Subject: Three-jaw gripper for our pick-and-place machines

We build, run and repair our own pick-and-place machines, and need a three-jaw angular pneumatic gripper for them, 300 a year. It picks up round parts of up to 1 kg and centres them. Each jaw must swing from parallel to a full 90° outward, so that the part can come in from the front or the side. Our setters need to limit the opening from outside, anywhere from 90° down to 35°.

At 5.5 bar each jaw should press with 115 N at its tip when parallel. A stroke takes 0.3 s, up to ten grips a minute over two shifts. Repeat grips should agree within ±0.06 mm. If the air fails, the part must not drop.

With the jaws shut, the gripper must stand 266 N along its axis either way, 15.8 N m about the pivot of any one jaw and 10 N m about its own axis. The air is dry and unoiled, 0.7 to 8 bar, through M5 fittings. The halls are clean and dry, from -20 to 60 °C.

Our machine plates have a 50.8 mm bolt circle with two 5 mm dowels opposite each other and a bolt midway between them. Some plates take three M6 screws from behind, others have three M5 threads. Our fingers have a 12.7 mm wide tongue, up to 3.5 mm high with 3.5 mm corner radii, and take two M5 screws 12.7 mm apart.

Without fittings, cables and fingers, the gripper has to stay within 120 mm of height, a 75 mm circle when shut, a 130 mm circle when open, and 1 kg.

We want open and closed signals for 24 V inputs with M8 three-pin plugs. A sensor must come out without unbolting the gripper. Our fitters should be able to change every seal at the bench with hand tools and no press.

---

**What one jaw has to deliver**

Two M5 holes 12.7 mm apart, with metal above and below them, put the jaw's tip 33.8 mm above its pivot. The grip is then 115 × 0.0338 = 3.9 N m per jaw, at parallel. At a friction of 0.2, three jaws at 127 N each hold 76 N, against 10 N for a 1 kg part. That leaves room for longer fingers and for acceleration. The hard requirements are the grip from a small cylinder and the hold without air.

**A toggle instead of a rack**

One piston drives all three jaws, so they move together and centre the part. A rack on the rod with a pinion on each jaw is the simplest drive. For 90° in 20 mm of stroke the pinion's radius is 12.7 mm. A third of 392 N then gives 49 N at the tip. Reaching 115 N would take a 47 mm bore, whose wall lies 1.9 mm inside the bolt circle, so the M6 threads would break into it. A rack also lets go when the air fails.

A link from a central yoke to a heel on each jaw gains force as it comes square to the rod. The yoke's pins sit at radius 8.5 mm, the jaw pivots at 23 mm, the heel arm is 7.5 mm and the link 12.35 mm. At parallel the link slopes 9.45°, so 131 N of piston force becomes 131 / sin 9.45° = 800 N in the link. On a 7.4 mm lever that is 175 N at the tip before friction.

The cylinder is 31.75 mm with a 10 mm rod: 713 mm² × 0.55 MPa = 392 N closing. A 28.575 mm bore, with 563 mm², gives 138 N at the tip before friction and an estimated 100 to 115 N after it, which is too little.

The price is a weak grip away from closure. At 54° open the same sum gives 34 N.

**Past centre, so the part stays held**

Dead centre comes 1.3° past parallel, and the piston reaches the cylinder's floor 0.6 mm beyond it. A load on the jaws then pushes the piston against its floor. This needs fingers that let the toggle pass centre. Stiff ones are shimmed to meet the part 0.6° to 0.8° past parallel, and spring through the rest.

With stiff fingers, only pin friction limits the link force near centre. At 8 bar, with three jaws sharing and a friction of 0.1, it is 190 N × 12.35 / 0.4 = 5.9 kN. The 4 mm hardened pins see 5,900 / 25.1 = 235 MPa in double shear, and the link's eyes 5,900 / (4 × 7.3) = 202 MPa. The links are hard-drawn phosphor bronze, which yields above 300 MPa and runs on the pins without bushes.

At the pivots the tip's load comes on top: 5.9 × (1 + 7.1 / 33.8) = 7.1 kN. The pivot pins see 7,100 / 35.7 = 199 MPa in double shear. Beside its set screw's groove a pin bears on 2.3 mm of post, with 3,550 / (4.77 × 2.3) = 324 MPa. A post that gets no help from the plate carries 3.55 kN × 20.9 mm = 74 N m at its root, or about 210 MPa. The body's 7075-T6 yields near 480 MPa, so a single grip does no harm. But the windows meet the sill in sharp corners, which the 210 MPa leaves out. The posts' roots need a radius there and a fatigue sum before release. What millions of grips do to posts and links has to be tested.

**Keeping the yoke straight**

A moment of 15.8 N m on one shut jaw puts 15.8 / 0.0071 = 2.2 kN sideways into the yoke. If the rod alone took it, 10 mm above its bush, it would see 22 N m and about 225 MPa, close to the yield of stainless 303 before its spanner flats are counted. So the yoke has a guide opposite each jaw: two lugs in half-round grooves and a shoe on the chamber wall. Each guide has a land above and below the pins, and the link's line passes between them. The more loaded land bears about 0.69 × 2,235 / (6.3 × 2.1) = 117 MPa.

The guides have 0.03 mm of play a side. At -20 °C the aluminium body closes on the steel yoke by about 0.01 mm, so it stays free.

**Jaws between hard walls**

Each jaw is 42CrMo4, chrome plated, and fills its window with 0.02 mm a side after coating. The window walls take side loads, so the pivots need no thrust parts. For 10 N m about the axis, each shut jaw carries 145 N at its tip and leans on the window's edge with about 230 N. The pivot pins are hardened O1 steel, 4.77 mm, and slip into the posts. A set screw in a groove holds each one.

The body is 7075-T6. In steel the gripper would pass 1 kg. Hard anodising gives the guides and windows a wearing face, and the bore is honed after it. The pin and dowel holes are plugged during coating.

**A cylinder closed from above**

The bore is blind, so nothing has to be sealed at the base, where the machine's bolts and dowels go in. A cap with an O-ring, a rod seal and a bronze bush closes it under a 35 mm circlip. At 8 bar the cap lifts with 829 mm² × 0.8 = 664 N, or 6 MPa on the circlip's groove. The groove leaves 1.8 mm of wall to the screw recesses. Below, the cap rests on a ledge only 0.3 mm wide, which is enough, as air and piston only lift it.

A four-lobed ring seals the piston and a filled PTFE band keeps it off the bore. The stroke needs 0.016 l × 6.5 / 0.3 s = 21 l/min of free air, which is little for the 1.6 mm airways. Flow controls on the machine set the speed.

**Setting the opening**

A 10-32 screw through the top plate meets the head of the yoke's screw, and a nut locks it. A 7/8 in screw sets 90° to 29°. Backed out, it leaves a 0.8 mm nitrile bumper to end the stroke on the cap at 92°. A 1 mm bumper would end it at 90°, with no margin. The plate is relieved by 0.2 mm above the yoke, which would otherwise meet it before the bumper meets the cap.

**Signals and leads**

A ring magnet on the piston switches two bought 4 mm Hall sensors. They sit in keyhole slots that widen at a window's sill, where a sensor comes out with the jaws open. Their leads leave through the slots' mouths and end in M8 plugs.

**Cut from bar**

At 300 a year, casting moulds or forging dies have too few pieces to serve, and the fits need machining anyway. Body, plate, piston, rod, cap, washer and bush are turned, with every fitting diameter cut in one chucking where it can be. Jaws, links and yoke are milled, with their pin holes reamed in the set-up that cuts the outline or fork. A link 0.1 mm off length shifts dead centre by 0.8°, so all three must match.

**Assembly and repair**

The piston, with its rod, goes in from above, then the cap and circlip. Yoke, links and jaws are pinned together on the bench and lowered on to the rod's spigot. The pivot pins slide in and are locked. With the jaws shut, a thin 8 mm spanner through a window holds the rod while the yoke's screw is tightened to 3 N m. Plate, adjusting screw and sensors follow. A seal change reverses this, and no pressed part comes out.

**Check against the brief**

- Grip of 115 N: to be tested. Friction brings 175 N down to an estimated 127 to 146 N, the lower figure being 100 × 713 / 563.
- Payload of 1 kg: met at closure and 5.5 bar. At 0.7 bar it is missed, as friction then holds only 76 × 0.7 / 5.5 = 9.7 N, before the seals take their share, against 9.8 N. The grip is weak on parts held half open. The fingers need a lip under the part, so that its weight doesn't hang on friction; whether your pick-up places leave room for one is to be checked.
- Swing of 90°: to be tested. The nominal sizes give 92°, so 2° are in hand, and 0.1 mm in the bumper's thickness is worth 1°. Setting down to 35°: met, to 29°.
- Stroke in 0.3 s, and life at ten grips a minute: to be tested. Joints, bore and seals are greased for life, as the air brings no oil, and the joints have no dust covers.
- Repeat within ±0.06 mm: to be tested for parts that arrive centred. Missed for others, as the guide play alone allows 0.03 × 33.8 / 7.4 = 0.14 mm. Tighter guides could bind in the cold, so can your machines present every part centred?
- Hold without air: met only where the toggle passes centre. Missed for larger parts, which air alone holds. A pilot-operated check valve at the closing port must trap the air, with a hand vent for repairs; its holding time has to be tested, and whether 0.7 bar still opens it against air trapped at 8 bar.
- 266 N, 15.8 N m and 10 N m: met by the sizes above. Links and pins that take 5.9 kN see 2.2 kN, a guide's land bears 117 MPa where the body yields near 480 MPa, and a window's edge takes 230 N; 266 N is only 89 N a jaw.
- Air at 8 bar: met by the cap and circlip, and for a single grip by links, pins and posts. How long links and posts last at 8 bar with stiff fingers: to be tested, once the posts' roots have their radius. Starting at 0.7 bar, with 50 N closing: to be tested.
- -20 to 60 °C: met for the running fits; seal friction in the cold is to be tested.
- Height: met, 106 mm with the adjusting screw backed out. Circles: met, 66 mm shut and 117 mm at the widest point of the swing.
- Mass: met, 0.8 kg.
- M5 fittings: met, but they need thread sealant, because the round barrel has no flat for a gasket.
- Machine plate: met for dowels and M6 screws, with 5.02 mm holes and M6 threads on the 50.8 mm circle. M5 screws pass the threads' 5.1 mm core with 0.05 mm a side, so your plates' hole tolerances have to be checked.
- Fingers: met for height, radii and screws. Missed for width, as the 12.7 mm channel is 12.69 mm after chrome; it must be widened to a slip fit on your tongues.
- Signals: missed if your 24 V supply runs 20% high, at 28.8 V. The sensors are rated to 24 V and must give way to 30 V ones.
- Sensor change and seal change: met, through the window's sill and without a press.

The model below doesn't yet have the lipped fingers or the check valve. We won't release it for building until both are settled, the changes named above are drawn and you have confirmed that every part arrives centred.

design.py (build123d, millimetres) builds the pieces and their assembly, and ends with product, the parts list, where each made piece names the folder of its shop programs. Its other words: bodies: what moves as one, the first standing still; joins: how the copies of a body hold; joints: a tree, each at 0 in the pose drawn; after: joints that move first; holds_by: the pair that keeps a setting, or hand, or load; flexible: thin and springy; stops: copies that meet at the end of a range; loops: pins that close a linkage; cables: drawn only; order: each copy with the way it comes from, and how far; show: about six seconds of the product at work; stands: false if it is held, hung or bolted down; mounted: what a wall, door or bench holds; part_of: the larger machine; carries: the load of its use; yearly: how many are made in a year; spec: the ratings, loads, sizes and flows of such a product; drives: what moves each axis; tools: tool points with their payload.

FILE: design.py
"""Three-jaw 180 degree angular air gripper: one piston, three toggle links, locking just past parallel."""
from math import acos, asin, cos, degrees, hypot, radians, sin, sqrt

from build123d import *


# Body
BODY_D, BODY_H, EDGE = 61.91, 83.9, 0.3
BODY_R = BODY_D / 2
JAW_ANGLES = (-90, 30, 150)
POST_ANGLES = tuple(a + 60 for a in JAW_ANGLES)
WINDOW_W, SILL_Z, CHAMBER_D = 20.8, 46, 37
COAT, PLATING = 0.02, 0.005  # what hard anodising and chrome add to a face; the running fits leave room for it
PIVOT_R, PIVOT_Z, PIVOT_HOLE_D = 23, 66.9, 4.78
SPOTFACE_D, SPOTFACE_AT = 6.35, 16.3
PIN_SCREW_AT, PIN_SCREW_THREAD, PIN_SCREW_L = 14.2, 3, 6  # a set screw under the plate locks each pivot pin
KEY_HOLE_D, KEY_HOLE_L = 3.3, 8  # plain hole above that screw's thread
RECESS_W, RECESS_TOP, RECESS_FLOOR_R = 10.2, 52.2, 20.3
FOOT_W, FOOT_H, FOOT_Z, FOOT_FLOOR_R = 15.4, 4.6, 10.9, 20
PORT_ANGLE, PORT_ZS, PORT_CHAMFER = -60, (6.3, 36.6), 0.4
PORT_THREAD, PORT_THREAD_L, PORT_DRILL_L, AIRWAY_D = 5, 6, 8, 1.6  # M5 x 0.8 ports for fittings set in thread sealant, depths
BORE_D, BORE_Z = 31.75, 4  # blind 1.25 in cylinder
SEAT_D, SEAT_Z = 34, 38.2  # seat of the end cap
THROAT_D, RING_GROOVE_D, RING_GROOVE_W = 35, 37, 1.6  # bore and groove to DIN 472
SEAL_LEAD = (0.5, 1)  # lead-in for seals, radial and axial
GUIDE_ANGLES, GUIDE_R, GUIDE_D, GUIDE_Z = POST_ANGLES[::2], 18, 6.4, RECESS_TOP + 2  # two half-round guide grooves
BOLT_R, MOUNT_THREAD = 25.4, 6  # host face: three M6 on a 50.8 circle, through into the recesses
BASE_DOWEL_ANGLES, BASE_DOWEL_D, BASE_DOWEL_L = (0, 180), 5.02, 10  # slip fit for ISO 8734 dowels of 5
SLOT_ANGLE, SLOT_R, SLOT_OFFSETS = JAW_ANGLES[2], 22.5, (-4, 4)  # keyhole slots for 4 mm round sensors
SLOT_D, SLOT_L, SLOT_MOUTH_W, SLOT_ENTRY_W = 4.2, 39.5, 3, 4.4
TAP_DRILL = {3: 2.5, 4: 3.3, 4.826: 4.05, 5: 4.2, 6: 5.1}
PITCH = {2: 0.4, 3: 0.5, 4: 0.7, 4.826: 0.794, 5: 0.8, 6: 1}
DRILL_POINT = 0.182  # height of a 140 degree point, in diameters

# Top plate and its fasteners
PLATE_T, NOTCH_R, NOTCH_W, SEAM = 8.2, 11, WINDOW_W + 0.4, 0.2  # the windows guide the jaws; the notches stay clear
YOKE_ROOM_D, YOKE_ROOM_H = 43, 0.2  # relief under the plate for the yoke at full opening
CBORE_D, CBORE_L, CLEARANCE_D = 9, 4.2, 5.5
SCREW_THREAD, SCREW_L, SCREW_HEAD_D, SCREW_HEAD_H, SCREW_KEY = 5, 12, 8.5, 3.5, 3
SCREW_THREAD_L, SCREW_DRILL_L = 10, 12.5
DOWEL_ANGLES = (POST_ANGLES[0] + 18, POST_ANGLES[2] - 18)  # two dowels locate the plate
DOWEL_D, DOWEL_L, DOWEL_PRESS_D, DOWEL_SLIP_D, DOWEL_IN_BODY, DOWEL_IN_PLATE = 3, 8, 2.98, 3.03, 5, 4
STOP_THREAD, STOP_L, STOP_KEY = 4.826, 22.2, 2.4  # 10-32 UNF x 7/8 in
NUT_AF, NUT_H, NUT_ANGLE = 9.5, 4.75, 20

# Jaw: origin on the pivot, Z toward the tip, X outward
SIDE_PLAY = 0.02  # a side, of the jaws in the coated windows
JAW_W, JAW_T, JAW_L, JAW_TAIL = WINDOW_W - 2 * (COAT + PLATING + SIDE_PLAY), 15.9, 33.8, 11.2
TAIL_OUTER_R, TAIL_INNER_R = 1, 6.5
CHANNEL_W, CHANNEL_DEPTH, CHANNEL_FROM, CHANNEL_R = 12.7, 3.8, 9.2, 3.2
FINGER_THREAD, FINGER_HOLES = 5, (15.2, 27.9)  # two M5 for the user's finger
JAW_BORE_D = 4.8  # 0.03 of play on the pivot pin
HEEL_ARM, HEEL_ANGLE = 7.5, 18  # heel pin, below the pivot and inward
HEEL = (-HEEL_ARM * sin(radians(HEEL_ANGLE)), -HEEL_ARM * cos(radians(HEEL_ANGLE)))
PIVOT_PIN_D, PIVOT_PIN_L = 4.77, 34.9  # a slip fit in the posts
PIN_GROOVE_D, PIN_GROOVE_W = 4.2, 3  # takes the set screw's point
OPENING, SET_OPENING, FULL_OPENING = 54.4, 60, 92.2
GRIP_N = 115

# Link and yoke: the yoke's origin is on the axis, level with its pins
LINK_L, LINK_R, LINK_W, LINK_BORE_D = 12.35, 3.5, 7.9, 4.03
FORK_W, FORK_GAP = 8.1, 0.3
LINK_PIN_D, LINK_PIN_HOLE_D, YOKE_PIN_L, HEEL_PIN_L = 4, 3.98, 16, 20  # ISO 8734 dowels, pressed into the forks
YOKE_PIN_R, ARM_REACH, ARM_W, YOKE_T, CROTCH_R = 8.5, 12.2, 16, 9.2, 2.1
YOKE_TOP, YOKE_BOTTOM, YOKE_EDGE = YOKE_T / 2, -YOKE_T / 2, 0.2
YOKE_FORK_FLOOR = YOKE_PIN_R - LINK_R - FORK_GAP
JAW_FORK_FLOOR, JAW_FORK_R, JAW_LEAD_IN_Z = HEEL_ARM - LINK_R - FORK_GAP, 12.5, -2
# A guide stands opposite each jaw: two lugs run in the grooves and a shoe on the chamber's wall.
# Each has a land above and one below the pins, so that a gripping link does not tilt the yoke
GUIDE_PLAY = 0.03  # at each coated guide; the body shrinks on to the steel yoke in the cold
LUG_W = GUIDE_D - 2 * (COAT + GUIDE_PLAY)
SHOE_ANGLE, SHOE_R = POST_ANGLES[1], CHAMBER_D / 2 - COAT - GUIDE_PLAY
LAND_GAP, LAND_GAP_FLOOR, LAND_GAP_R = 4.6, 12, 16  # the yoke's pins go in between the lands
PIN_ENTRY_D, PIN_ENTRY_ANGLE = 4.4, 118
SOCKET_L, WELL_D, WELL_L = 3.3, 13, 3  # for the rod's spigot, and for the screw's head and its spanner
YOKE_SCREW_AF, YOKE_SCREW_H = 7, 2.8  # its plain head meets the adjusting screw
YOKE_SCREW_Z = YOKE_TOP - WELL_L

# Piston and rod: origin under the piston
STROKE = 20.2
PISTON_D, PISTON_H, PAD_D, PAD_H = 31.42, 8.8, 16, 0.6
RELIEF_D, RELIEF_H = 28.2, 3.3  # keeps the lower port open with the jaws shut
SEAL_GROOVE_D, SEAL_GROOVE_Z, SEAL_GROOVE_W = 27, 4.3, 3.3  # squeezes the ring 10% in the coated bore
QUAD_CORD = 2.62  # AS568-121 four-lobed ring
MAGNET_D, MAGNET_BORE, MAGNET_H = 22, 14, 3
MAGNET_SEAT_D, MAGNET_SEAT_TOP = MAGNET_BORE - 0.2, PISTON_H + MAGNET_H + 0.2
BAND_SEAT_D, BAND_T, BAND_H, BAND_GAP = 28.52, 1.55, 2.5, 1.5  # the wear band keeps the piston off the bore
WASHER_D, WASHER_T, SKIRT_BORE, SKIRT_H = 30.2, 1.2, MAGNET_D + 0.4, MAGNET_H + 0.1  # its skirt carries the band
BUMPER_D, BUMPER_BORE, BUMPER_T = 18, 9.5, 0.8  # meets the end cap at full opening
PISTON_BORE_D, PISTON_BORE_Z, PISTON_CBORE_D, PISTON_CBORE_L = 6.5, 7.2, 8, 4.4
ROD_THREAD, ROD_SCREW_L, ROD_SCREW_HOLE_D, ROD_THREAD_L, ROD_DRILL_L = 4, 12, 4.5, 10.5, 12.5  # at both ends
ROD_D, SPIGOT_D, SPIGOT_Z, TOP_SPIGOT_L = 10, PISTON_BORE_D - 0.03, 7.8, 3
SOCKET_D = PISTON_BORE_D + 0.1  # lets the yoke find its guides before its screw is tightened
FLATS_AF, FLATS_W, FLATS_FROM = 8, 3.6, 1.2  # spanner flats below the yoke, which stay out of the bush
SPIGOT_RING_BORE, SPIGOT_RING_CORD, SPIGOT_GROOVE_D, SPIGOT_GROOVE_Z, SPIGOT_GROOVE_W = 6.5, 1, 8.1, 8.8, 1.4  # seals the screw's hole
ROD_SHOULDER_Z = MAGNET_SEAT_TOP + WASHER_T

# End cap, rod seal, bush and retaining ring
CAP_D, CAP_T, HUB_D, HUB_H = SEAT_D - 0.1, 4, 14, 11  # rim and thickness
CAP_GROOVE_D, CAP_GROOVE_Z, CAP_GROOVE_W, ORING_BORE, ORING_CORD = 31.6, 0.9, 2, 31.5, 1.5
CAP_LIP_D, CAP_LIP_H, GLAND_D, GLAND_W, BOSS_D, BOSS_H = 10.5, 1, 14, 3.3, 18, 5.8
ROD_SEAL_H, ROD_SEAL_SQUEEZE = 3, 0.12
BUSH_SEAT_D, BUSH_L = 12, 5.8
BUSH_D, BUSH_BORE = BUSH_SEAT_D + 0.04, ROD_D + 0.1  # pressed in, it leaves the rod more play than the yoke's guides have
RING_Z = SEAT_Z + CAP_T
RING_T, RING_BORE, RING_OFFSET = 1.5, 31.4, 0.6
RING_GAP, RING_LUG_D, RING_EYE_D = 7.5, 5.4, 2.5

# Sensors and label
SENSOR_D, SENSOR_L, SENSOR_SCREW_AT, SENSOR_LEAD_AT, SENSOR_THREAD, SENSOR_SCREW_L = 4, 18, 7, 2, 2, 4
SENSOR_MOUNTS = ((SLOT_OFFSETS[0], 28.5, 180), (SLOT_OFFSETS[1], 18, 0))  # slot, tail height, flip: closed, open
OUTLET_D, OUTLET_L, LEAD_D = 2.8, 5, 2.4
PLUG_D, PLUG_L, PLUG_ANGLE, PLUG_R, PLUG_OFFSETS = 9.6, 30, 120, 66, (6, 18)  # M8 plugs to IEC 61076-2-104
LABEL_ANGLE, LABEL_W, LABEL_H, LABEL_Z, LABEL_T, LABEL_CORNER = -100, 30, 16, 15.6, 0.1, 1.5

UP = (Align.CENTER, Align.CENTER, Align.MIN)
DOWN = (Align.CENTER, Align.CENTER, Align.MAX)


def link_slope(opening):
    """Degrees by which a link falls from the yoke to the heel; 0 is the toggle's dead centre."""
    return degrees(acos((PIVOT_R - YOKE_PIN_R - HEEL_ARM * sin(radians(HEEL_ANGLE + opening))) / LINK_L))


def yoke_height(opening):
    return PIVOT_Z - HEEL_ARM * cos(radians(HEEL_ANGLE + opening)) + LINK_L * sin(radians(link_slope(opening)))


YOKE_Z, YOKE_OPEN_Z = yoke_height(OPENING), yoke_height(FULL_OPENING)
YOKE_SHUT_Z = YOKE_OPEN_Z - STROKE  # 0.6 past dead centre: the jaws are 1.3 degrees past parallel, 1.7 with the pins' play
OVERTRAVEL = HEEL_ANGLE - degrees(asin((PIVOT_R - YOKE_PIN_R - LINK_L) / HEEL_ARM))
LINK_SWING = (-3, 55.6)  # a link's least and greatest slope over the stroke
PISTON_Z = BORE_Z + YOKE_Z - YOKE_SHUT_Z
ROD_SEAT_Z = YOKE_SHUT_Z + YOKE_BOTTOM - BORE_Z
ROD_TOP = ROD_SEAT_Z + TOP_SPIGOT_L
STOP_Z = yoke_height(SET_OPENING) + YOKE_SCREW_Z + YOKE_SCREW_H


def polar(angle, r, z=0, side=0):
    a = radians(angle)
    return [r * cos(a) - side * sin(a), r * sin(a) + side * cos(a), z]


def facing(angle, r):
    """The plane at radius r that looks outward, with its Y upward."""
    return Plane(polar(angle, r), x_dir=polar(angle + 90, 1), z_dir=polar(angle, 1))


def half_section(*points):
    """A turned outline from (radius, height) corners."""
    with BuildSketch(Plane.XZ, mode=Mode.PRIVATE) as section:
        with BuildLine():
            Polyline(*points, close=True)
        make_face()
    return section.sketch


def blind_hole(d, depth, drill_d, drill_depth, edge=EDGE):
    """A tapped or reamed hole down from the origin, with its pilot and the drill's point."""
    mouth = [(d / 2 + edge, 0), (d / 2, -edge)]
    step = [(d / 2, -depth), (drill_d / 2, -depth)] if d > drill_d else []
    with BuildPart(mode=Mode.PRIVATE) as hole:
        revolve(half_section((0, 0), *mouth, *step, (drill_d / 2, -drill_depth), (0, -drill_depth - DRILL_POINT * drill_d)), Axis.Z)
    return hole.part


def lead_in(width, length):
    """Chamfers the mouth of a fork that runs along X and opens upward at the origin."""
    with BuildPart(mode=Mode.PRIVATE) as wedge:
        with BuildSketch(Plane.YZ):
            Polygon((-width / 2, -EDGE), (width / 2, -EDGE), (width / 2 + EDGE, 0), (-width / 2 - EDGE, 0), align=None)
        extrude(amount=length)
    return wedge.part


def make_body():
    lead_r, lead_z = SEAL_LEAD
    port = blind_hole(PORT_THREAD, PORT_THREAD_L, TAP_DRILL[PORT_THREAD], PORT_DRILL_L, PORT_CHAMFER)
    key_hole = blind_hole(KEY_HOLE_D, KEY_HOLE_L, KEY_HOLE_D, KEY_HOLE_L)
    screw_hole = blind_hole(SCREW_THREAD, SCREW_THREAD_L, TAP_DRILL[SCREW_THREAD], SCREW_DRILL_L)
    plate_dowel_hole = blind_hole(DOWEL_PRESS_D, DOWEL_IN_BODY, DOWEL_D - 0.2, DOWEL_IN_BODY + 1)
    base_dowel_hole = blind_hole(BASE_DOWEL_D, BASE_DOWEL_L, round(BASE_DOWEL_D) - 0.2, BASE_DOWEL_L + 1)
    sensor_hole = blind_hole(SLOT_D, SLOT_L, SLOT_D, SLOT_L)
    window_mouth = lead_in(WINDOW_W, BODY_R)
    with BuildPart() as body:
        # Barrel with cylinder, cap seat, ring groove and linkage chamber
        revolve(half_section(
            (0, 0), (BODY_R - EDGE, 0), (BODY_R, EDGE), (BODY_R, BODY_H - SEAM), (BODY_R - SEAM, BODY_H),
            (CHAMBER_D / 2 + lead_r, BODY_H), (CHAMBER_D / 2, BODY_H - lead_z),
            (CHAMBER_D / 2, SILL_Z), (THROAT_D / 2 + EDGE, SILL_Z), (THROAT_D / 2, SILL_Z - EDGE),
            (THROAT_D / 2, RING_Z + RING_GROOVE_W), (RING_GROOVE_D / 2, RING_Z + RING_GROOVE_W), (RING_GROOVE_D / 2, RING_Z),
            (SEAT_D / 2 + lead_r, RING_Z), (SEAT_D / 2, RING_Z - lead_z), (SEAT_D / 2, SEAT_Z),
            (BORE_D / 2 + lead_r, SEAT_Z), (BORE_D / 2, SEAT_Z - lead_z), (BORE_D / 2, BORE_Z), (0, BORE_Z)), Axis.Z)
        # Jaw windows
        with BuildSketch(Plane.XY.offset(SILL_Z)):
            with PolarLocations(PIVOT_R, 3, JAW_ANGLES[0]):
                Rectangle(2 * (PIVOT_R - NOTCH_R), WINDOW_W)
        extrude(amount=BODY_H, mode=Mode.SUBTRACT)
        with PolarLocations(NOTCH_R, 3, JAW_ANGLES[0]):
            add(Pos(Z=BODY_H) * window_mouth, mode=Mode.SUBTRACT)
        # Guide grooves
        with Locations(*[tuple(polar(a, GUIDE_R, GUIDE_Z)) for a in GUIDE_ANGLES]):
            Cylinder(GUIDE_D / 2, BODY_H, align=UP, mode=Mode.SUBTRACT)
        with Locations(*[tuple(polar(a, GUIDE_R, BODY_H)) for a in GUIDE_ANGLES]):
            Cone(GUIDE_D / 2, GUIDE_D / 2 + EDGE, EDGE, align=DOWN, mode=Mode.SUBTRACT)
        # Pivot holes, spot-faced where drill and pin enter
        for a in JAW_ANGLES:
            hinge = Plane(polar(a, PIVOT_R, PIVOT_Z), x_dir=polar(a, 1), z_dir=polar(a + 90, 1))
            with Locations(hinge):
                Cylinder(PIVOT_HOLE_D / 2, BODY_D, mode=Mode.SUBTRACT)
            with Locations(hinge.offset(SPOTFACE_AT)):
                Cylinder(SPOTFACE_D / 2, BODY_R, align=UP, mode=Mode.SUBTRACT)
                Cone(PIVOT_HOLE_D / 2, PIVOT_HOLE_D / 2 + EDGE, EDGE, align=DOWN, mode=Mode.SUBTRACT)
        # Threads for the pins' set screws, down from the top face
        with Locations(*[tuple(polar(a, PIVOT_R, BODY_H, -PIN_SCREW_AT)) for a in JAW_ANGLES]):
            add(key_hole, mode=Mode.SUBTRACT)
            Cylinder(PIN_SCREW_THREAD / 2, BODY_H - PIVOT_Z, align=DOWN, mode=Mode.SUBTRACT)
        # Recesses over the mounting holes, each with a flat foot for a screw's head
        for a in POST_ANGLES:
            with BuildSketch(facing(a, RECESS_FLOOR_R)):
                with Locations((0, RECESS_TOP - RECESS_W / 2)):
                    Circle(RECESS_W / 2)
                    Rectangle(RECESS_W, RECESS_TOP - RECESS_W / 2 - FOOT_Z - FOOT_H / 2, align=(Align.CENTER, Align.MAX))
            extrude(amount=BODY_R, mode=Mode.SUBTRACT)
            with BuildSketch(facing(a, FOOT_FLOOR_R)):
                with Locations((0, FOOT_Z + FOOT_H / 2)):
                    SlotOverall(FOOT_W, FOOT_H)
            extrude(amount=BODY_R, mode=Mode.SUBTRACT)
        # Air ports: the lower opens the jaws, the upper closes them
        with Locations(*[facing(PORT_ANGLE, BODY_R) * Pos(0, z) for z in PORT_ZS]):
            add(port, mode=Mode.SUBTRACT)
            Cylinder(AIRWAY_D / 2, BODY_R, align=DOWN, mode=Mode.SUBTRACT)
        # Threads for the plate and the host
        with PolarLocations(BOLT_R, 3, POST_ANGLES[0]):
            add(Pos(Z=BODY_H) * screw_hole, mode=Mode.SUBTRACT)
            Cylinder(MOUNT_THREAD / 2, FOOT_Z, align=UP, mode=Mode.SUBTRACT)
            Cone(MOUNT_THREAD / 2 + EDGE, MOUNT_THREAD / 2, EDGE, align=UP, mode=Mode.SUBTRACT)
        # Dowel holes in both end faces
        with Locations(*[tuple(polar(a, BOLT_R, BODY_H)) for a in DOWEL_ANGLES]):
            add(plate_dowel_hole, mode=Mode.SUBTRACT)
        with Locations(*[Pos(*polar(a, BOLT_R)) * Rot(X=180) for a in BASE_DOWEL_ANGLES]):
            add(base_dowel_hole, mode=Mode.SUBTRACT)
        # Sensor slots, widened at the sill: with the jaws open a sensor comes out there while the base stays bolted down
        with Locations(*[Pos(*polar(SLOT_ANGLE, SLOT_R, 0, side)) * Rot(X=180) for side in SLOT_OFFSETS]):
            add(sensor_hole, mode=Mode.SUBTRACT)
        with BuildSketch(facing(SLOT_ANGLE, SLOT_R)):
            with Locations(*[(side, 0) for side in SLOT_OFFSETS]):
                Rectangle(SLOT_MOUTH_W, 2 * SLOT_L)
        extrude(amount=BODY_R, mode=Mode.SUBTRACT)
        with BuildSketch(facing(SLOT_ANGLE, SLOT_R - SLOT_ENTRY_W / 2)):
            with Locations(*[(side, SILL_Z) for side in SLOT_OFFSETS]):
                SlotCenterToCenter(2 * (SILL_Z - SLOT_L), SLOT_ENTRY_W, rotation=90)
        extrude(amount=BODY_R, mode=Mode.SUBTRACT)
    return body.part


def make_top_plate():
    dowel_hole = blind_hole(DOWEL_SLIP_D, DOWEL_IN_PLATE, DOWEL_D - 0.2, DOWEL_IN_PLATE + 1)
    with BuildPart() as plate:
        Cylinder(BODY_R, PLATE_T, align=UP)
        chamfer(plate.edges().filter_by(GeomType.CIRCLE), SEAM)
        with BuildSketch():
            with PolarLocations(NOTCH_R, 3, JAW_ANGLES[0]):
                Rectangle(BODY_R, NOTCH_W, align=(Align.MIN, Align.CENTER))
        extrude(amount=PLATE_T, mode=Mode.SUBTRACT)
        Cylinder(YOKE_ROOM_D / 2, YOKE_ROOM_H, align=UP, mode=Mode.SUBTRACT)
        with Locations((0, 0, PLATE_T)):
            Hole(STOP_THREAD / 2)
            with PolarLocations(BOLT_R, 3, POST_ANGLES[0]):
                CounterBoreHole(CLEARANCE_D / 2, CBORE_D / 2, CBORE_L)
        with Locations(*[Pos(*polar(a, BOLT_R)) * Rot(X=180) for a in DOWEL_ANGLES]):
            add(dowel_hole, mode=Mode.SUBTRACT)
    return plate.part


def jaw_outline():
    with BuildSketch(mode=Mode.PRIVATE) as outline:
        with Locations((0, -JAW_TAIL)):
            Rectangle(JAW_T, JAW_TAIL + JAW_L, align=(Align.CENTER, Align.MIN))
        fillet(outline.vertices().group_by(Axis.Y)[0].sort_by(Axis.X)[0], TAIL_INNER_R)
        fillet(outline.vertices().group_by(Axis.Y)[0].sort_by(Axis.X)[-1], TAIL_OUTER_R)
    return outline.sketch


def make_jaw():
    fork_mouth = lead_in(FORK_W, JAW_TAIL)
    with BuildPart() as jaw:
        extrude(Plane.XZ * jaw_outline(), amount=JAW_W / 2, both=True)
        chamfer(jaw.faces().filter_by(Plane.XZ).edges(), EDGE)
        # A channel in each broad face locates the finger
        for angle in (0, 180):
            with BuildSketch(facing(angle, JAW_T / 2)):
                with Locations((0, CHANNEL_FROM)):
                    RectangleRounded(CHANNEL_W, JAW_L, CHANNEL_R, align=(Align.CENTER, Align.MIN))
            extrude(amount=-CHANNEL_DEPTH, mode=Mode.SUBTRACT)
        with Locations(*[Plane.YZ * Pos(0, z) for z in FINGER_HOLES]):
            Hole(FINGER_THREAD / 2)
        # Fork for the link: its floor is square to the heel's arm and runs out short of the outer face
        with BuildSketch(Plane.XZ):
            with Locations(Rot(Z=-HEEL_ANGLE) * Pos(-JAW_T / 2, -JAW_FORK_FLOOR - JAW_FORK_R)):
                SlotCenterToCenter(JAW_T, 2 * JAW_FORK_R)
        extrude(amount=FORK_W / 2, both=True, mode=Mode.SUBTRACT)
        with Locations(Plane((-JAW_T / 2, 0, JAW_LEAD_IN_Z), x_dir=(0, 0, -1), z_dir=(-1, 0, 0))):
            add(fork_mouth, mode=Mode.SUBTRACT)
        # Pivot and heel holes, chamfered on both sides
        for (x, z), d in (((0, 0), JAW_BORE_D), (HEEL, LINK_PIN_HOLE_D)):
            with Locations(*[Plane((x, side * JAW_W / 2, z), z_dir=(0, side, 0)) for side in (1, -1)]):
                CounterSinkHole(d / 2, d / 2 + EDGE, counter_sink_angle=90)
    return jaw.part


def link_outline():
    with BuildSketch(mode=Mode.PRIVATE) as outline:
        SlotCenterPoint((LINK_L / 2, 0), (LINK_L, 0), 2 * LINK_R)
    return outline.sketch


def make_link():
    with BuildPart() as link:
        extrude(link_outline(), amount=LINK_W / 2, both=True)
        with Locations((0, 0), (LINK_L, 0)):
            Hole(LINK_BORE_D / 2)
        chamfer(link.faces().filter_by(Plane.XY).edges(), EDGE)
    return link.part


def yoke_outline():
    with BuildSketch(mode=Mode.PRIVATE) as outline:
        Circle(SHOE_R)
        with Locations(tuple(polar(SHOE_ANGLE, BODY_R / 2))):
            Rectangle(BODY_R, LUG_W, rotation=SHOE_ANGLE, mode=Mode.INTERSECT)
        with PolarLocations(ARM_REACH / 2, 3, JAW_ANGLES[0]):
            Rectangle(ARM_REACH, ARM_W)
        for a in GUIDE_ANGLES:
            with Locations(tuple(polar(a, GUIDE_R / 2))):
                SlotCenterToCenter(GUIDE_R, LUG_W, rotation=a)
        fillet([v for v in outline.vertices() if hypot(v.X, v.Y) < ARM_REACH], CROTCH_R)
    return outline.sketch


def make_yoke():
    fork_mouth = lead_in(FORK_W, ARM_REACH)
    with BuildPart() as yoke:
        extrude(yoke_outline(), amount=YOKE_T / 2, both=True)
        chamfer(yoke.faces().filter_by(Plane.XY).edges(), YOKE_EDGE)
        # The gap between the two lands of each guide
        with PolarLocations(LAND_GAP_FLOOR + LAND_GAP_R, 3, POST_ANGLES[0]):
            Cylinder(LAND_GAP_R, LAND_GAP, mode=Mode.SUBTRACT)
        # Forks, and their pin holes, spot-faced where drill and pin enter
        with PolarLocations(YOKE_FORK_FLOOR, 3, JAW_ANGLES[0]):
            Box(ARM_REACH, FORK_W, ARM_W, align=(Align.MIN, Align.CENTER, Align.CENTER), mode=Mode.SUBTRACT)
            add(Pos(Z=YOKE_TOP) * fork_mouth, mode=Mode.SUBTRACT)
        with Locations(*[Plane(polar(a, YOKE_PIN_R, 0, ARM_W / 2), z_dir=polar(a + 90, 1)) for a in JAW_ANGLES]):
            CounterSinkHole(LINK_PIN_HOLE_D / 2, PIN_ENTRY_D / 2, ARM_W + 4, counter_sink_angle=PIN_ENTRY_ANGLE)
        # The screw comes from above, the rod's spigot from below
        with Locations((0, 0, YOKE_TOP)):
            CounterBoreHole(ROD_SCREW_HOLE_D / 2, WELL_D / 2, WELL_L)
        with Locations(Pos(Z=YOKE_BOTTOM) * Rot(X=180)):
            CounterSinkHole(SOCKET_D / 2, SOCKET_D / 2 + EDGE, SOCKET_L, counter_sink_angle=90)
    return yoke.part


def make_piston_rod():
    screw_hole = blind_hole(ROD_THREAD, ROD_THREAD_L, TAP_DRILL[ROD_THREAD], ROD_DRILL_L)
    with BuildPart() as rod:
        revolve(half_section(
            (0, SPIGOT_Z), (SPIGOT_D / 2 - EDGE, SPIGOT_Z), (SPIGOT_D / 2, SPIGOT_Z + EDGE), (SPIGOT_D / 2, ROD_SHOULDER_Z),
            (ROD_D / 2, ROD_SHOULDER_Z), (ROD_D / 2, ROD_SEAT_Z - SEAL_LEAD[1]), (ROD_D / 2 - EDGE, ROD_SEAT_Z),
            (SPIGOT_D / 2, ROD_SEAT_Z), (SPIGOT_D / 2, ROD_TOP - EDGE), (SPIGOT_D / 2 - EDGE, ROD_TOP), (0, ROD_TOP)), Axis.Z)
        with Locations(Pos(Z=SPIGOT_Z) * Rot(X=180), Pos(Z=ROD_TOP)):
            add(screw_hole, mode=Mode.SUBTRACT)
        # Spanner flats hold the rod against either screw
        with Locations((0, 0, ROD_SEAT_Z - FLATS_FROM)):
            with PolarLocations(FLATS_AF / 2, 2):
                Box(ROD_D, ROD_D, FLATS_W, align=(Align.MIN, Align.CENTER, Align.MAX), mode=Mode.SUBTRACT)
    return rod.part


def make_piston():
    r, groove_top, inner_top = PISTON_D / 2, SEAL_GROOVE_Z + SEAL_GROOVE_W, SPIGOT_GROOVE_Z + SPIGOT_GROOVE_W
    with BuildPart() as piston:
        revolve(half_section(
            (PISTON_CBORE_D / 2, 0), (PAD_D / 2, 0), (PAD_D / 2 + PAD_H, PAD_H),
            (RELIEF_D / 2, PAD_H), (RELIEF_D / 2, RELIEF_H), (r - EDGE, RELIEF_H), (r, RELIEF_H + EDGE),
            (r, SEAL_GROOVE_Z), (SEAL_GROOVE_D / 2, SEAL_GROOVE_Z), (SEAL_GROOVE_D / 2, groove_top), (r, groove_top),
            (r, PISTON_H - EDGE), (r - EDGE, PISTON_H), (MAGNET_SEAT_D / 2, PISTON_H),
            (MAGNET_SEAT_D / 2, MAGNET_SEAT_TOP - EDGE), (MAGNET_SEAT_D / 2 - EDGE, MAGNET_SEAT_TOP),
            (PISTON_BORE_D / 2 + EDGE, MAGNET_SEAT_TOP), (PISTON_BORE_D / 2, MAGNET_SEAT_TOP - EDGE),
            (PISTON_BORE_D / 2, inner_top), (SPIGOT_GROOVE_D / 2, inner_top),
            (SPIGOT_GROOVE_D / 2, SPIGOT_GROOVE_Z), (PISTON_BORE_D / 2, SPIGOT_GROOVE_Z),
            (PISTON_BORE_D / 2, PISTON_BORE_Z), (ROD_SCREW_HOLE_D / 2, PISTON_BORE_Z),
            (ROD_SCREW_HOLE_D / 2, PISTON_CBORE_L), (PISTON_CBORE_D / 2, PISTON_CBORE_L)), Axis.Z)
    return piston.part


def ring(d, bore, height):
    with BuildPart() as flat:
        with BuildSketch():
            Circle(d / 2)
            Circle(bore / 2, mode=Mode.SUBTRACT)
        extrude(amount=height)
    return flat.part


def make_magnet_washer():
    """A cup over the magnet, with its origin on the face that is clamped to the piston."""
    bore, seat, ledge = PISTON_BORE_D / 2, BAND_SEAT_D / 2, BAND_H - SKIRT_H
    with BuildPart() as washer:
        revolve(half_section(
            (bore, 0), (SKIRT_BORE / 2, 0), (SKIRT_BORE / 2, -SKIRT_H), (seat - EDGE, -SKIRT_H), (seat, EDGE - SKIRT_H),
            (seat, ledge), (WASHER_D / 2, ledge), (WASHER_D / 2, WASHER_T), (bore + EDGE, WASHER_T), (bore, WASHER_T - EDGE)), Axis.Z)
    return washer.part


def make_wear_band():
    with BuildPart() as band:
        with BuildSketch():
            Circle(BAND_SEAT_D / 2 + BAND_T)
            Circle(BAND_SEAT_D / 2, mode=Mode.SUBTRACT)
            Rectangle(BORE_D, BAND_GAP, align=(Align.MIN, Align.CENTER), mode=Mode.SUBTRACT)
        extrude(amount=BAND_H)
    return band.part


def make_ring_magnet():
    return ring(MAGNET_D, MAGNET_BORE, MAGNET_H)


def make_bumper():
    return ring(BUMPER_D, BUMPER_BORE, BUMPER_T)


def make_end_cap():
    r, groove_top, gland_top = CAP_D / 2, CAP_GROOVE_Z + CAP_GROOVE_W, CAP_LIP_H + GLAND_W
    with BuildPart() as cap:
        revolve(half_section(
            (CAP_LIP_D / 2 + EDGE, 0), (r - EDGE, 0), (r, EDGE),
            (r, CAP_GROOVE_Z), (CAP_GROOVE_D / 2, CAP_GROOVE_Z), (CAP_GROOVE_D / 2, groove_top), (r, groove_top),
            (r, CAP_T), (BOSS_D / 2, CAP_T), (BOSS_D / 2, BOSS_H), (HUB_D / 2, BOSS_H), (HUB_D / 2, HUB_H),
            (BUSH_SEAT_D / 2 + EDGE, HUB_H), (BUSH_SEAT_D / 2, HUB_H - EDGE), (BUSH_SEAT_D / 2, HUB_H - BUSH_L),
            (CAP_LIP_D / 2, HUB_H - BUSH_L), (CAP_LIP_D / 2, gland_top), (GLAND_D / 2, gland_top), (GLAND_D / 2, CAP_LIP_H),
            (CAP_LIP_D / 2, CAP_LIP_H), (CAP_LIP_D / 2, EDGE)), Axis.Z)
    return cap.part


def make_rod_bush():
    r = BUSH_BORE / 2
    with BuildPart() as bush:
        revolve(half_section(
            (r + EDGE, -BUSH_L), (BUSH_D / 2 - EDGE, -BUSH_L), (BUSH_D / 2, 2 * EDGE - BUSH_L), (BUSH_D / 2, 0),
            (r, 0), (r, EDGE - BUSH_L)), Axis.Z)
    return bush.part


def make_piston_seal():
    lobe = QUAD_CORD / 5
    with BuildPart() as seal:
        with BuildSketch(Plane.XZ):
            with Locations(((SEAL_GROOVE_D + QUAD_CORD) / 2, 0)):
                Rectangle(QUAD_CORD - lobe, QUAD_CORD - lobe)
                with GridLocations(QUAD_CORD - 2 * lobe, QUAD_CORD - 2 * lobe, 2, 2):
                    Circle(lobe)
        revolve(axis=Axis.Z)
    return seal.part


def make_rod_seal():
    """A U-cup with its lips down, toward the pressure."""
    inner, outer, mid, lip = ROD_D / 2, GLAND_D / 2, (ROD_D + GLAND_D) / 4, ROD_SEAL_H / 2
    with BuildPart() as seal:
        revolve(half_section(
            (inner - ROD_SEAL_SQUEEZE, 0), (mid - EDGE, 0), (mid, lip), (mid + EDGE, 0), (outer + ROD_SEAL_SQUEEZE, 0),
            (outer + ROD_SEAL_SQUEEZE, lip), (outer, ROD_SEAL_H), (inner, ROD_SEAL_H), (inner - ROD_SEAL_SQUEEZE, lip)), Axis.Z)
    return seal.part


def make_o_ring(bore, cord):
    with BuildPart() as seal:
        Torus((bore + cord) / 2, cord / 2)
    return seal.part


def make_retaining_ring():
    eye_y = (RING_GAP + RING_LUG_D) / 2
    eye_x = sqrt(((RING_GROOVE_D - RING_LUG_D) / 2 - 0.1) ** 2 - eye_y ** 2)
    with BuildPart() as clip:
        with BuildSketch():
            Circle(RING_GROOVE_D / 2)
            with Locations((RING_OFFSET, 0)):
                Circle(RING_BORE / 2, mode=Mode.SUBTRACT)
            Rectangle(RING_GROOVE_D, 2 * eye_y, align=(Align.MIN, Align.CENTER), mode=Mode.SUBTRACT)
            with Locations((eye_x, eye_y), (eye_x, -eye_y)):
                Circle(RING_LUG_D / 2)
                Circle(RING_EYE_D / 2, mode=Mode.SUBTRACT)
        extrude(amount=RING_T)
    return clip.part


def make_pin(d, length):
    with BuildPart() as pin:
        Cylinder(d / 2, length, align=UP)
        chamfer(pin.edges().filter_by(GeomType.CIRCLE), EDGE)
    return pin.part


def make_pivot_pin():
    with BuildPart() as pin:
        Cylinder(PIVOT_PIN_D / 2, PIVOT_PIN_L, align=UP)
        chamfer(pin.edges().filter_by(GeomType.CIRCLE), EDGE)
        with BuildSketch(Plane.XZ):
            with Locations((PIN_GROOVE_D / 2, PIVOT_PIN_L / 2 + PIN_SCREW_AT)):
                Rectangle(PIVOT_PIN_D, PIN_GROOVE_W, align=(Align.MIN, Align.CENTER))
        revolve(axis=Axis.Z, mode=Mode.SUBTRACT)
    return pin.part


def make_yoke_screw():
    flat, shank = YOKE_SCREW_AF / 2, ROD_THREAD / 2
    with BuildPart() as screw:
        revolve(half_section(
            (0, -ROD_SCREW_L), (shank - EDGE, -ROD_SCREW_L), (shank, EDGE - ROD_SCREW_L), (shank, 0), (flat - 0.1, 0),
            (flat + 2 * EDGE, EDGE), (flat + 2 * EDGE, YOKE_SCREW_H - EDGE), (flat - 0.1, YOKE_SCREW_H), (0, YOKE_SCREW_H)), Axis.Z)
        with BuildSketch():
            RegularPolygon(flat, 6, major_radius=False)
        extrude(amount=ROD_SCREW_L, both=True, mode=Mode.INTERSECT)
    return screw.part


def make_cap_screw(d, length, head_d, head_h, key):
    with BuildPart() as screw:
        Cylinder(head_d / 2, head_h, align=UP)
        Cylinder(d / 2, length, align=DOWN)
        rims = screw.edges().filter_by(GeomType.CIRCLE).sort_by(Axis.Z)
        chamfer([rims[0], rims[-1]], 0.4)
        with BuildSketch(Plane.XY.offset(head_h)):
            RegularPolygon(key / 2, 6, major_radius=False)
        extrude(amount=-2.2, mode=Mode.SUBTRACT)
    return screw.part


def make_set_screw(d, length, key):
    with BuildPart() as screw:
        Cylinder(d / 2, length, align=DOWN)
        chamfer(screw.edges().filter_by(GeomType.CIRCLE), 0.12 * d)
        with BuildSketch():
            RegularPolygon(key / 2, 6, major_radius=False)
        extrude(amount=-0.75 * d, mode=Mode.SUBTRACT)
    return screw.part


def make_lock_nut():
    flat, bevel = NUT_AF / 2, 0.6
    with BuildPart() as nut:
        revolve(half_section((STOP_THREAD / 2, 0), (flat - 0.1, 0), (flat + 1, bevel), (flat + 1, NUT_H - bevel),
                             (flat - 0.1, NUT_H), (STOP_THREAD / 2, NUT_H)), Axis.Z)
        with BuildSketch():
            RegularPolygon(flat, 6, major_radius=False, rotation=30)
        extrude(amount=NUT_H, mode=Mode.INTERSECT)
    return nut.part


def make_sensor():
    with BuildPart() as sensor:
        Cylinder(SENSOR_D / 2, SENSOR_L, align=UP)
        chamfer(sensor.edges().filter_by(GeomType.CIRCLE), EDGE)
        with Locations(Plane.YZ * Pos(0, SENSOR_LEAD_AT)):
            Cylinder(OUTLET_D / 2, OUTLET_L, align=UP)
        with Locations(Plane.YZ * Pos(0, SENSOR_SCREW_AT)):
            Hole(SENSOR_THREAD / 2)
    return sensor.part


def make_sensor_plug():
    """Cable boot, grip and M8 barrel along Z; the three pins key it."""
    with BuildPart() as plug:
        revolve(half_section((0, 0), (2.2, 0), (3, 7), (4.2, 9), (4.2, 18), (PLUG_D / 2, 18), (PLUG_D / 2, 24), (4, 24),
                             (4, PLUG_L), (2.9, PLUG_L), (2.9, 24), (0, 24)), Axis.Z)
        with Locations((0, 0, 24)):
            with PolarLocations(1.7, 3, 90, 270):
                Cylinder(0.5, 5, align=UP)
    return plug.part


def make_label():
    with BuildPart() as label:
        with BuildSketch(Plane.YZ):
            RectangleRounded(LABEL_W, LABEL_H, LABEL_CORNER)
        extrude(amount=BODY_D)
        Cylinder(BODY_R + LABEL_T, BODY_H, rotation=(0, 0, 180), mode=Mode.INTERSECT)
        Cylinder(BODY_R, BODY_H, rotation=(0, 0, 180), mode=Mode.SUBTRACT)
    return label.part


JAW_PLACES = [Rot(Z=a) * Pos(PIVOT_R, 0, PIVOT_Z) * Rot(Y=OPENING) for a in JAW_ANGLES]
HEEL_PLACES = [place * Pos(HEEL[0], 0, HEEL[1]) for place in JAW_PLACES]
LINK_PLACES = [Rot(Z=a) * Pos(YOKE_PIN_R, 0, YOKE_Z) * Rot(Y=link_slope(OPENING)) for a in JAW_ANGLES]
# Each sensor's screw bears on the slot's floor and jacks the sensor out against the lips
SENSOR_LIFT = sqrt(SLOT_D ** 2 - SLOT_MOUTH_W ** 2) / 2 - sqrt(SENSOR_D ** 2 - SLOT_MOUTH_W ** 2) / 2
SENSOR_PLACES = [Rot(Z=SLOT_ANGLE) * Pos(SLOT_R + SENSOR_LIFT, side, z) * Rot(X=flip) for side, z, flip in SENSOR_MOUNTS]
SENSOR_SCREW_TIP = sqrt(SLOT_D ** 2 - (0.75 * SENSOR_THREAD) ** 2) / 2 + SENSOR_LIFT
SENSOR_SCREW_PLACE = Pos(SENSOR_SCREW_L - SENSOR_SCREW_TIP, 0, SENSOR_SCREW_AT) * Rot(Y=90)
PLUG_PLACES = [Rot(Z=PLUG_ANGLE) * Pos(PLUG_R, side, PLUG_D / 2) * Rot(Y=90) for side in PLUG_OFFSETS]


def across(length):
    """Centres a pin on a hinge's axis."""
    return Pos(Y=length / 2) * Rot(X=90)

if __name__ == "__main__":
    jaw, link, sensor, plug = make_jaw(), make_link(), make_sensor(), make_sensor_plug()
    pivot_pin, dowel = make_pivot_pin(), make_pin(DOWEL_D, DOWEL_L)
    yoke_pin, heel_pin = make_pin(LINK_PIN_D, YOKE_PIN_L), make_pin(LINK_PIN_D, HEEL_PIN_L)
    plate_screw = make_cap_screw(SCREW_THREAD, SCREW_L, SCREW_HEAD_D, SCREW_HEAD_H, SCREW_KEY)
    sensor_screw = make_set_screw(SENSOR_THREAD, SENSOR_SCREW_L, 0.9)
    pin_screw = make_set_screw(PIN_SCREW_THREAD, PIN_SCREW_L, 1.5)
    assembly = Compound(children=[
        Pos(0, 0, 0) * make_body(),  # Body-1
        Pos(Z=BODY_H) * make_top_plate(),  # Top plate-1
        *[place * jaw for place in JAW_PLACES],  # Jaw
        *[place * Rot(X=90) * link for place in LINK_PLACES],  # Link
        *[place * across(PIVOT_PIN_L) * pivot_pin for place in JAW_PLACES],  # Pivot pin
        *[Pos(*polar(a, PIVOT_R, PIVOT_Z + PIN_GROOVE_D / 2 + PIN_SCREW_L, -PIN_SCREW_AT)) * pin_screw for a in JAW_ANGLES],  # Pin screw
        *[place * across(HEEL_PIN_L) * heel_pin for place in HEEL_PLACES],  # Heel pin
        *[place * across(YOKE_PIN_L) * yoke_pin for place in LINK_PLACES],  # Yoke pin
        Pos(Z=YOKE_Z) * make_yoke(),  # Yoke-1
        Pos(Z=YOKE_Z + YOKE_SCREW_Z) * make_yoke_screw(),  # Yoke screw-1
        Pos(Z=PISTON_Z) * make_piston_rod(),  # Piston rod-1
        Pos(Z=PISTON_Z) * make_piston(),  # Piston-1
        Pos(Z=PISTON_Z + SEAL_GROOVE_Z + SEAL_GROOVE_W / 2) * make_piston_seal(),  # Piston seal-1
        Pos(Z=PISTON_Z + SPIGOT_GROOVE_Z + SPIGOT_GROOVE_W / 2) * make_o_ring(SPIGOT_RING_BORE, SPIGOT_RING_CORD),  # Spigot O-ring-1
        Pos(Z=PISTON_Z + PISTON_H) * make_ring_magnet(),  # Ring magnet-1
        Pos(Z=PISTON_Z + PISTON_H) * make_wear_band(),  # Wear band-1
        Pos(Z=PISTON_Z + MAGNET_SEAT_TOP) * make_magnet_washer(),  # Magnet washer-1
        Pos(Z=PISTON_Z + ROD_SHOULDER_Z) * make_bumper(),  # Bumper-1
        Pos(Z=PISTON_Z + PISTON_CBORE_L) * Rot(X=180) * make_cap_screw(ROD_THREAD, ROD_SCREW_L, 7, 4, 3),  # Piston screw-1
        Pos(Z=SEAT_Z) * make_end_cap(),  # End cap-1
        Pos(Z=SEAT_Z + CAP_GROOVE_Z + CAP_GROOVE_W / 2) * make_o_ring(ORING_BORE, ORING_CORD),  # Cap O-ring-1
        Pos(Z=SEAT_Z + CAP_LIP_H) * make_rod_seal(),  # Rod seal-1
        Pos(Z=SEAT_Z + HUB_H) * make_rod_bush(),  # Rod bush-1
        Pos(Z=RING_Z) * Rot(Z=JAW_ANGLES[1]) * make_retaining_ring(),  # Retaining ring-1
        *[Pos(*polar(a, BOLT_R, BODY_H - DOWEL_IN_BODY)) * dowel for a in DOWEL_ANGLES],  # Plate dowel
        *[Pos(*polar(a, BOLT_R, BODY_H + PLATE_T - CBORE_L)) * plate_screw for a in POST_ANGLES],  # Plate screw
        Pos(Z=STOP_Z + STOP_L) * make_set_screw(STOP_THREAD, STOP_L, STOP_KEY),  # Adjusting screw-1
        Pos(Z=BODY_H + PLATE_T) * Rot(Z=NUT_ANGLE) * make_lock_nut(),  # Lock nut-1
        *[place * sensor for place in SENSOR_PLACES],  # Sensor
        *[place * SENSOR_SCREW_PLACE * sensor_screw for place in SENSOR_PLACES],  # Sensor screw
        *[place * plug for place in PLUG_PLACES],  # Sensor plug
        Pos(Z=LABEL_Z) * Rot(Z=LABEL_ANGLE) * make_label(),  # Label-1
    ])


def point(place, x=0, y=0, z=0):
    return list((place * Pos(x, y, z)).position)


def thread(male, d, start, end):
    return [{"male": male, "d": d, "pitch": PITCH[d], "from": start, "to": end}]


SIDES = [(n, polar(a + 90, 1)) for n, a in enumerate(JAW_ANGLES, 1)]  # each jaw's number and hinge axis
SHUT, SET, OPEN = YOKE_SHUT_Z - YOKE_Z, yoke_height(SET_OPENING) - YOKE_Z, YOKE_OPEN_Z - YOKE_Z
# The adjusting screw's turn: in until it is flush with the nut, out until its tip is level with the body's top face
SCREW_IN, SCREW_OUT = (360 * rise / PITCH[STOP_THREAD] for rise in (BODY_H + PLATE_T + NUT_H - STOP_Z - STOP_L, BODY_H - STOP_Z))
ABOVE, BELOW = [0, 0, 1], [0, 0, -1]

product = {
    "name": "Three-jaw angular pneumatic gripper",
    "yearly": 300,
    "pieces": {
        "Body": {"folder": "body", "material": "aluminium 7075-T6", "finish": "#35302f hard anodised"},
        "Top plate": {"folder": "top_plate", "material": "aluminium 7075-T6", "finish": "#302e30 hard anodised",
                      "threads": thread(False, STOP_THREAD, [0, 0, PLATE_T], [0, 0, YOKE_ROOM_H])},
        "Jaw": {"folder": "jaw", "material": "alloy steel 42CrMo4", "finish": "satin chrome"},
        "Link": {"folder": "link", "material": "phosphor bronze", "finish": "bronze"},
        "Yoke": {"folder": "yoke", "material": "alloy steel 42CrMo4", "finish": "blackened steel"},
        "Piston rod": {"folder": "piston_rod", "material": "stainless steel 303", "finish": "stainless steel"},
        "Piston": {"folder": "piston", "material": "aluminium 6061-T6", "finish": "aluminium"},
        "Magnet washer": {"folder": "magnet_washer", "material": "aluminium 7075-T6", "finish": "aluminium"},
        "End cap": {"folder": "end_cap", "material": "aluminium 6061-T6", "finish": "black anodised"},
        "Rod bush": {"folder": "rod_bush", "material": "phosphor bronze", "finish": "bronze"},
        "Bumper": {"folder": "bumper", "material": "rubber NBR", "finish": "black rubber"},
        "Pivot pin": {"folder": "pivot_pin", "material": "tool steel O1", "finish": "steel"},
        "Heel pin": {"bought": "hardened dowel pin 4 x 20 (ISO 8734)", "material": "hardened steel", "finish": "steel"},
        "Yoke pin": {"bought": "hardened dowel pin 4 x 16 (ISO 8734)", "material": "hardened steel", "finish": "steel"},
        "Pin screw": {"bought": "ISO4026 M3x6", "finish": "blackened steel"},
        "Yoke screw": {"bought": "ISO4017 M4x12", "finish": "blackened steel"},  # class 10.9, tightened to 3 N m
        "Plate dowel": {"bought": "ISO2338 3x8"},
        "Piston screw": {"bought": "ISO4762 M4x12", "finish": "blackened steel"},
        "Plate screw": {"bought": "low head socket cap screw DIN 7984 M5x12", "material": "steel", "finish": "blackened steel",
                        "threads": thread(True, SCREW_THREAD, [0, 0, 0], [0, 0, -SCREW_L])},
        "Adjusting screw": {"bought": "socket set screw 10-32 UNF x 7/8 in, flat point", "material": "steel", "finish": "blackened steel",
                            "threads": thread(True, STOP_THREAD, [0, 0, 0], [0, 0, -STOP_L])},
        "Lock nut": {"bought": "thick hexagon nut 10-32 UNF, 3/8 x 3/16 in", "material": "steel", "finish": "zinc steel",
                     "threads": thread(False, STOP_THREAD, [0, 0, 0], [0, 0, NUT_H])},
        "Piston seal": {"bought": "four-lobed seal ring AS568-121, NBR 70", "material": "rubber NBR", "finish": "black rubber"},
        "Rod seal": {"bought": "U-cup rod seal 10 x 14 x 3, NBR 80", "material": "rubber NBR", "finish": "black rubber"},
        "Cap O-ring": {"bought": "ORING 31.5x1.5", "material": "rubber NBR"},
        "Spigot O-ring": {"bought": "ORING 6.5x1", "material": "rubber NBR"},
        "Ring magnet": {"bought": "NdFeB ring magnet 22 x 14 x 3, N35H, axial", "material": "NdFeB", "finish": "dark grey paint", "grams": 5.1},
        "Wear band": {"bought": "split guide ring, filled PTFE, 2.5 x 1.55", "material": "PTFE", "finish": "#6b5a48 plastic"},
        "Retaining ring": {"bought": "internal circlip DIN 472 35x1.5", "material": "spring steel", "finish": "steel", "flexible": True},
        "Sensor": {"bought": "Hall-effect cylinder sensor, 4 mm round, PNP, 5-24 V DC 22 mA, side lead", "material": "PA6", "finish": "black plastic",
                   "grams": 1, "threads": thread(False, SENSOR_THREAD, [SENSOR_D / 2, 0, SENSOR_SCREW_AT], [-SENSOR_D / 2, 0, SENSOR_SCREW_AT])},
        "Sensor screw": {"bought": "ISO4026 M2x4"},
        "Sensor plug": {"bought": "moulded M8 3-pin cable plug, 60 V 3 A", "material": "PA6", "finish": "black plastic", "grams": 4},
        "Label": {"bought": "self-adhesive polyester label 30 x 16", "material": "PET", "finish": "#2c2c2e plastic"},
    },
    "bodies": {
        "body": ["Body-1"],
        "piston": ["Piston-1", "Piston seal-1", "Spigot O-ring-1", "Ring magnet-1", "Magnet washer-1", "Bumper-1", "Piston screw-1", "Piston rod-1",
                   "Wear band-1", "Yoke-1", "Yoke screw-1", *[f"Yoke pin-{n}" for n, _ in SIDES]],
        "adjusting screw": ["Adjusting screw-1"],
        "lock nut": ["Lock nut-1"],
        **{f"jaw {n}": [f"Jaw-{n}", f"Heel pin-{n}"] for n, _ in SIDES},
        **{f"link {n}": [f"Link-{n}"] for n, _ in SIDES},
    },
    "joins": [
        *[[f"Heel pin-{n}", f"Jaw-{n}", "press"] for n, _ in SIDES],
        *[[f"Yoke pin-{n}", "Yoke-1", "press"] for n, _ in SIDES],
        *[[f"Plate dowel-{n}", "Body-1", "press"] for n in (1, 2)],
        ["Rod bush-1", "End cap-1", "press"],
        ["Bumper-1", "Piston rod-1", "press"],  # stretched on by 0.5
        ["Retaining ring-1", "Body-1", "snap"],
        ["Label-1", "Body-1", "glue"],
    ],
    "joints": [
        {"name": "stroke", "type": "slide", "on": "body", "moves": "piston", "at": [0, 0, PISTON_Z], "axis": ABOVE, "range": [SHUT, OPEN],
         "after": {"adjust": SCREW_OUT}},
        {"name": "adjust", "type": "screw", "on": "body", "moves": "adjusting screw", "at": [0, 0, BODY_H + PLATE_T / 2], "axis": ABOVE,
         "pitch": PITCH[STOP_THREAD], "range": [SCREW_IN, SCREW_OUT], "after": {"lock": -SCREW_IN, "stroke": SHUT},
         "holds_by": ["Lock nut-1", "Top plate-1"]},
        {"name": "lock", "type": "screw", "on": "adjusting screw", "moves": "lock nut", "at": [0, 0, BODY_H + PLATE_T + NUT_H / 2], "axis": ABOVE,
         "pitch": PITCH[STOP_THREAD], "range": [-SCREW_OUT, -SCREW_IN], "after": {"adjust": SCREW_OUT}},
        *[{"name": f"jaw {n}", "type": "hinge", "on": "body", "moves": f"jaw {n}", "at": point(JAW_PLACES[n - 1]), "axis": axis,
           "range": [-OVERTRAVEL - OPENING, FULL_OPENING - OPENING]} for n, axis in SIDES],
        *[{"name": f"link {n}", "type": "hinge", "on": "piston", "moves": f"link {n}", "at": point(LINK_PLACES[n - 1]), "axis": axis,
           "range": [slope - link_slope(OPENING) for slope in LINK_SWING]} for n, axis in SIDES],
    ],
    "loops": [{"between": [f"link {n}", f"jaw {n}"], "at": point(HEEL_PLACES[n - 1]), "axis": axis} for n, axis in SIDES],
    # The adjusting screw limits the opening to between 90 and 29 degrees, or 18 with three threads in the nut; less needs a longer one.
    # With the screw out the bumper ends the stroke at 92 degrees; 0.17 later the yoke meets the plate, 1 before link and heel come in line.
    "stops": [{"joint": "stroke", "at": SHUT, "between": ["Piston-1", "Body-1"]},
              {"joint": "stroke", "at": OPEN, "between": ["Bumper-1", "End cap-1"]}],
    # The full piston face at the rated 5.5 bar and at the highest 8 bar; the host's flow controls set one stroke in 0.3 s.
    # That is the opening stroke: closing, on the rod's side, gives 392 and 571 N
    "drives": [{"joint": "stroke", "by": ["Body-1", "Piston-1"], "rated": 435, "peak": 633, "speed": 67}],
    "tools": [{"on": f"Jaw-{n}", "at": point(JAW_PLACES[n - 1], z=JAW_L), "payload_kg": 0.35} for n, _ in SIDES],
    # Air: 0.7 to 8 bar from the host's 5/2 valve; the lower port opens, the upper closes.
    # The host's stop button cuts the valve. Without air the grip holds only once the toggles have passed centre: stiff fingers
    # are shimmed to meet the part 0.6 to 0.8 degrees past parallel; fingers that spring a full degree per 6 N m lock from parallel on.
    # Supply rail: 24 V DC from the host's input card, 22 mA a sensor, on pins 1 (plus) and 3 (minus) of each plug.
    # Sensor-1 (closed) and Sensor-2 (open) each switch one host input on pin 4, through a lead of 3 x 0.14 mm2.
    "cables": [{"d": LEAD_D, "finish": "black rubber", "through": [
        ["body", point(sensor_place, OUTLET_L, 0, SENSOR_LEAD_AT), polar(SLOT_ANGLE, 1)],
        ["body", point(sensor_place, BODY_R - SLOT_R + 1, 0, SENSOR_LEAD_AT), polar(SLOT_ANGLE, 1)],
        ["body", point(plug_place), polar(PLUG_ANGLE, 1)]]} for sensor_place, plug_place in zip(SENSOR_PLACES, PLUG_PLACES)],
    # Greased for life with NLGI 2 PTFE grease: bore, seals, band, bush, guides, window flanks and all nine pins.
    # Piston, yoke, pin and plate screws take threadlocker. Nothing that is pressed has to come out to change a seal.
    # The rod seal passes the rod's flats on a sleeve.
    "order": [
        {"put": ["Body-1"]},
        {"group": "piston", "steps": [
            {"put": ["Piston-1"]},
            {"put": ["Piston seal-1"], "from": BELOW, "travel": 15},
            {"put": ["Spigot O-ring-1"], "from": ABOVE, "travel": 15},
            {"put": ["Ring magnet-1"], "from": ABOVE, "travel": 15},
            {"put": ["Wear band-1"], "from": ABOVE, "travel": 15},
            {"put": ["Magnet washer-1"], "from": ABOVE, "travel": 15},
            {"put": ["Piston rod-1"], "from": ABOVE, "travel": 15},
            {"put": ["Piston screw-1"], "from": BELOW, "travel": 25},
            {"put": ["Bumper-1"], "from": ABOVE, "travel": 55}]},
        {"put": ["@piston"], "from": ABOVE, "travel": 75},
        {"group": "cap", "steps": [
            {"put": ["End cap-1"]},
            {"put": ["Rod bush-1"], "from": ABOVE, "travel": 15},
            {"put": ["Rod seal-1"], "from": BELOW, "travel": 15},
            {"put": ["Cap O-ring-1"], "from": BELOW, "travel": 10}]},
        {"put": ["@cap"], "from": ABOVE, "travel": 55},
        {"put": ["Retaining ring-1"], "from": ABOVE, "travel": 50},
        {"group": "linkage", "steps": [
            {"put": ["Yoke-1"]},
            *[step for (n, axis), a in zip(SIDES, JAW_ANGLES) for step in (
                {"put": [f"Link-{n}"], "from": polar(a, 1), "travel": 20},
                {"put": [f"Yoke pin-{n}"], "from": axis, "travel": 35})],
            *[step for (n, axis), a in zip(SIDES, JAW_ANGLES) for step in (
                {"put": [f"Jaw-{n}"], "from": polar(a, 1), "travel": 25},
                {"put": [f"Heel pin-{n}"], "from": axis, "travel": 70})]]},
        # A nest holds the three jaws by their channels, which makes the linkage rigid and brings the pivot holes in line.
        # The yoke drops on to the rod's spigot. Its screw is tightened with the jaws shut and a spanner through a window.
        {"put": ["@linkage"], "from": ABOVE, "travel": 40},
        *[{"put": [f"Pivot pin-{n}"], "from": axis, "travel": 70} for n, axis in SIDES],
        {"put": [f"Pin screw-{n}" for n, _ in SIDES], "from": ABOVE, "travel": 25},
        {"put": ["Yoke screw-1"], "from": ABOVE, "travel": 25},
        {"put": ["Plate dowel-1", "Plate dowel-2"], "from": ABOVE, "travel": 25},
        {"put": ["Top plate-1"], "from": ABOVE, "travel": 25},
        {"put": [f"Plate screw-{n}" for n, _ in SIDES], "from": ABOVE, "travel": 25},
        {"put": ["Adjusting screw-1"], "from": ABOVE, "travel": 20},
        {"put": ["Lock nut-1"], "from": ABOVE, "travel": 20},
        *[step for n in (1, 2) for step in (
            {"put": [f"Sensor-{n}"], "from": BELOW, "travel": 45},
            {"put": [f"Sensor screw-{n}"], "from": polar(SLOT_ANGLE, 1), "travel": 20})],
        {"put": ["Sensor plug-1", "Sensor plug-2"], "from": polar(PLUG_ANGLE, 1), "travel": 20},
        {"put": ["Label-1"], "from": polar(LABEL_ANGLE, 1), "travel": 20},
    ],
    "show": [{"move": {"stroke": SET}, "seconds": 0.3}, {"move": {"stroke": SHUT}, "seconds": 1},
             {"move": {"adjust": SCREW_OUT, "lock": -SCREW_OUT}, "seconds": 1},
             {"move": {"stroke": OPEN}, "seconds": 1.3}, {"move": {"stroke": SHUT}, "seconds": 1.3}, {"move": {"stroke": 0}, "seconds": 1}],
    "carries": [{"on": [f"Jaw-{n}" for n, _ in SIDES], "newtons": 266, "way": way} for way in (BELOW, ABOVE)],
    "stands": False,
    "mounted": ["Body-1"],
    "part_of": "pick-and-place machine",
    "spec": {
        "grams": 800,
        "volts": 24,
        "mates": [["Body-1", "PCD 50.8"], ["Body-1", "M6"], ["Body-1", "M5"], ["Jaw-1", "M5"]],
        # The grip is rated at closure only; 54 degrees open a jaw's tip gives 34 N
        "work": [{"drive": "stroke", "by": "fluid", "out": f"jaw {n}", "travel": 94, "newtons": GRIP_N * JAW_L, "rated": 392} for n, _ in SIDES],
        # The highest pressure, and the static moments of 15.8 N m about a pivot and 10 N m about the body's axis
        "loads": [{"in": "Body-1", "bar": 8}, {"joint": "jaw 1", "newton_metres": 15.8},
                  *[{"on": f"Jaw-{n}", "newtons": 66, "way": axis, "at": point(JAW_PLACES[n - 1], z=JAW_L)} for n, axis in SIDES]],
        # Each port feeds its own side of the piston
        "flows": [{"of": "air", "bar": 8, "in": polar(PORT_ANGLE, BODY_R - 2, z), "out": polar(PORT_ANGLE, BORE_D / 2 - 3, z), "bore": 1.5}
                  for z in PORT_ZS],
    },
}
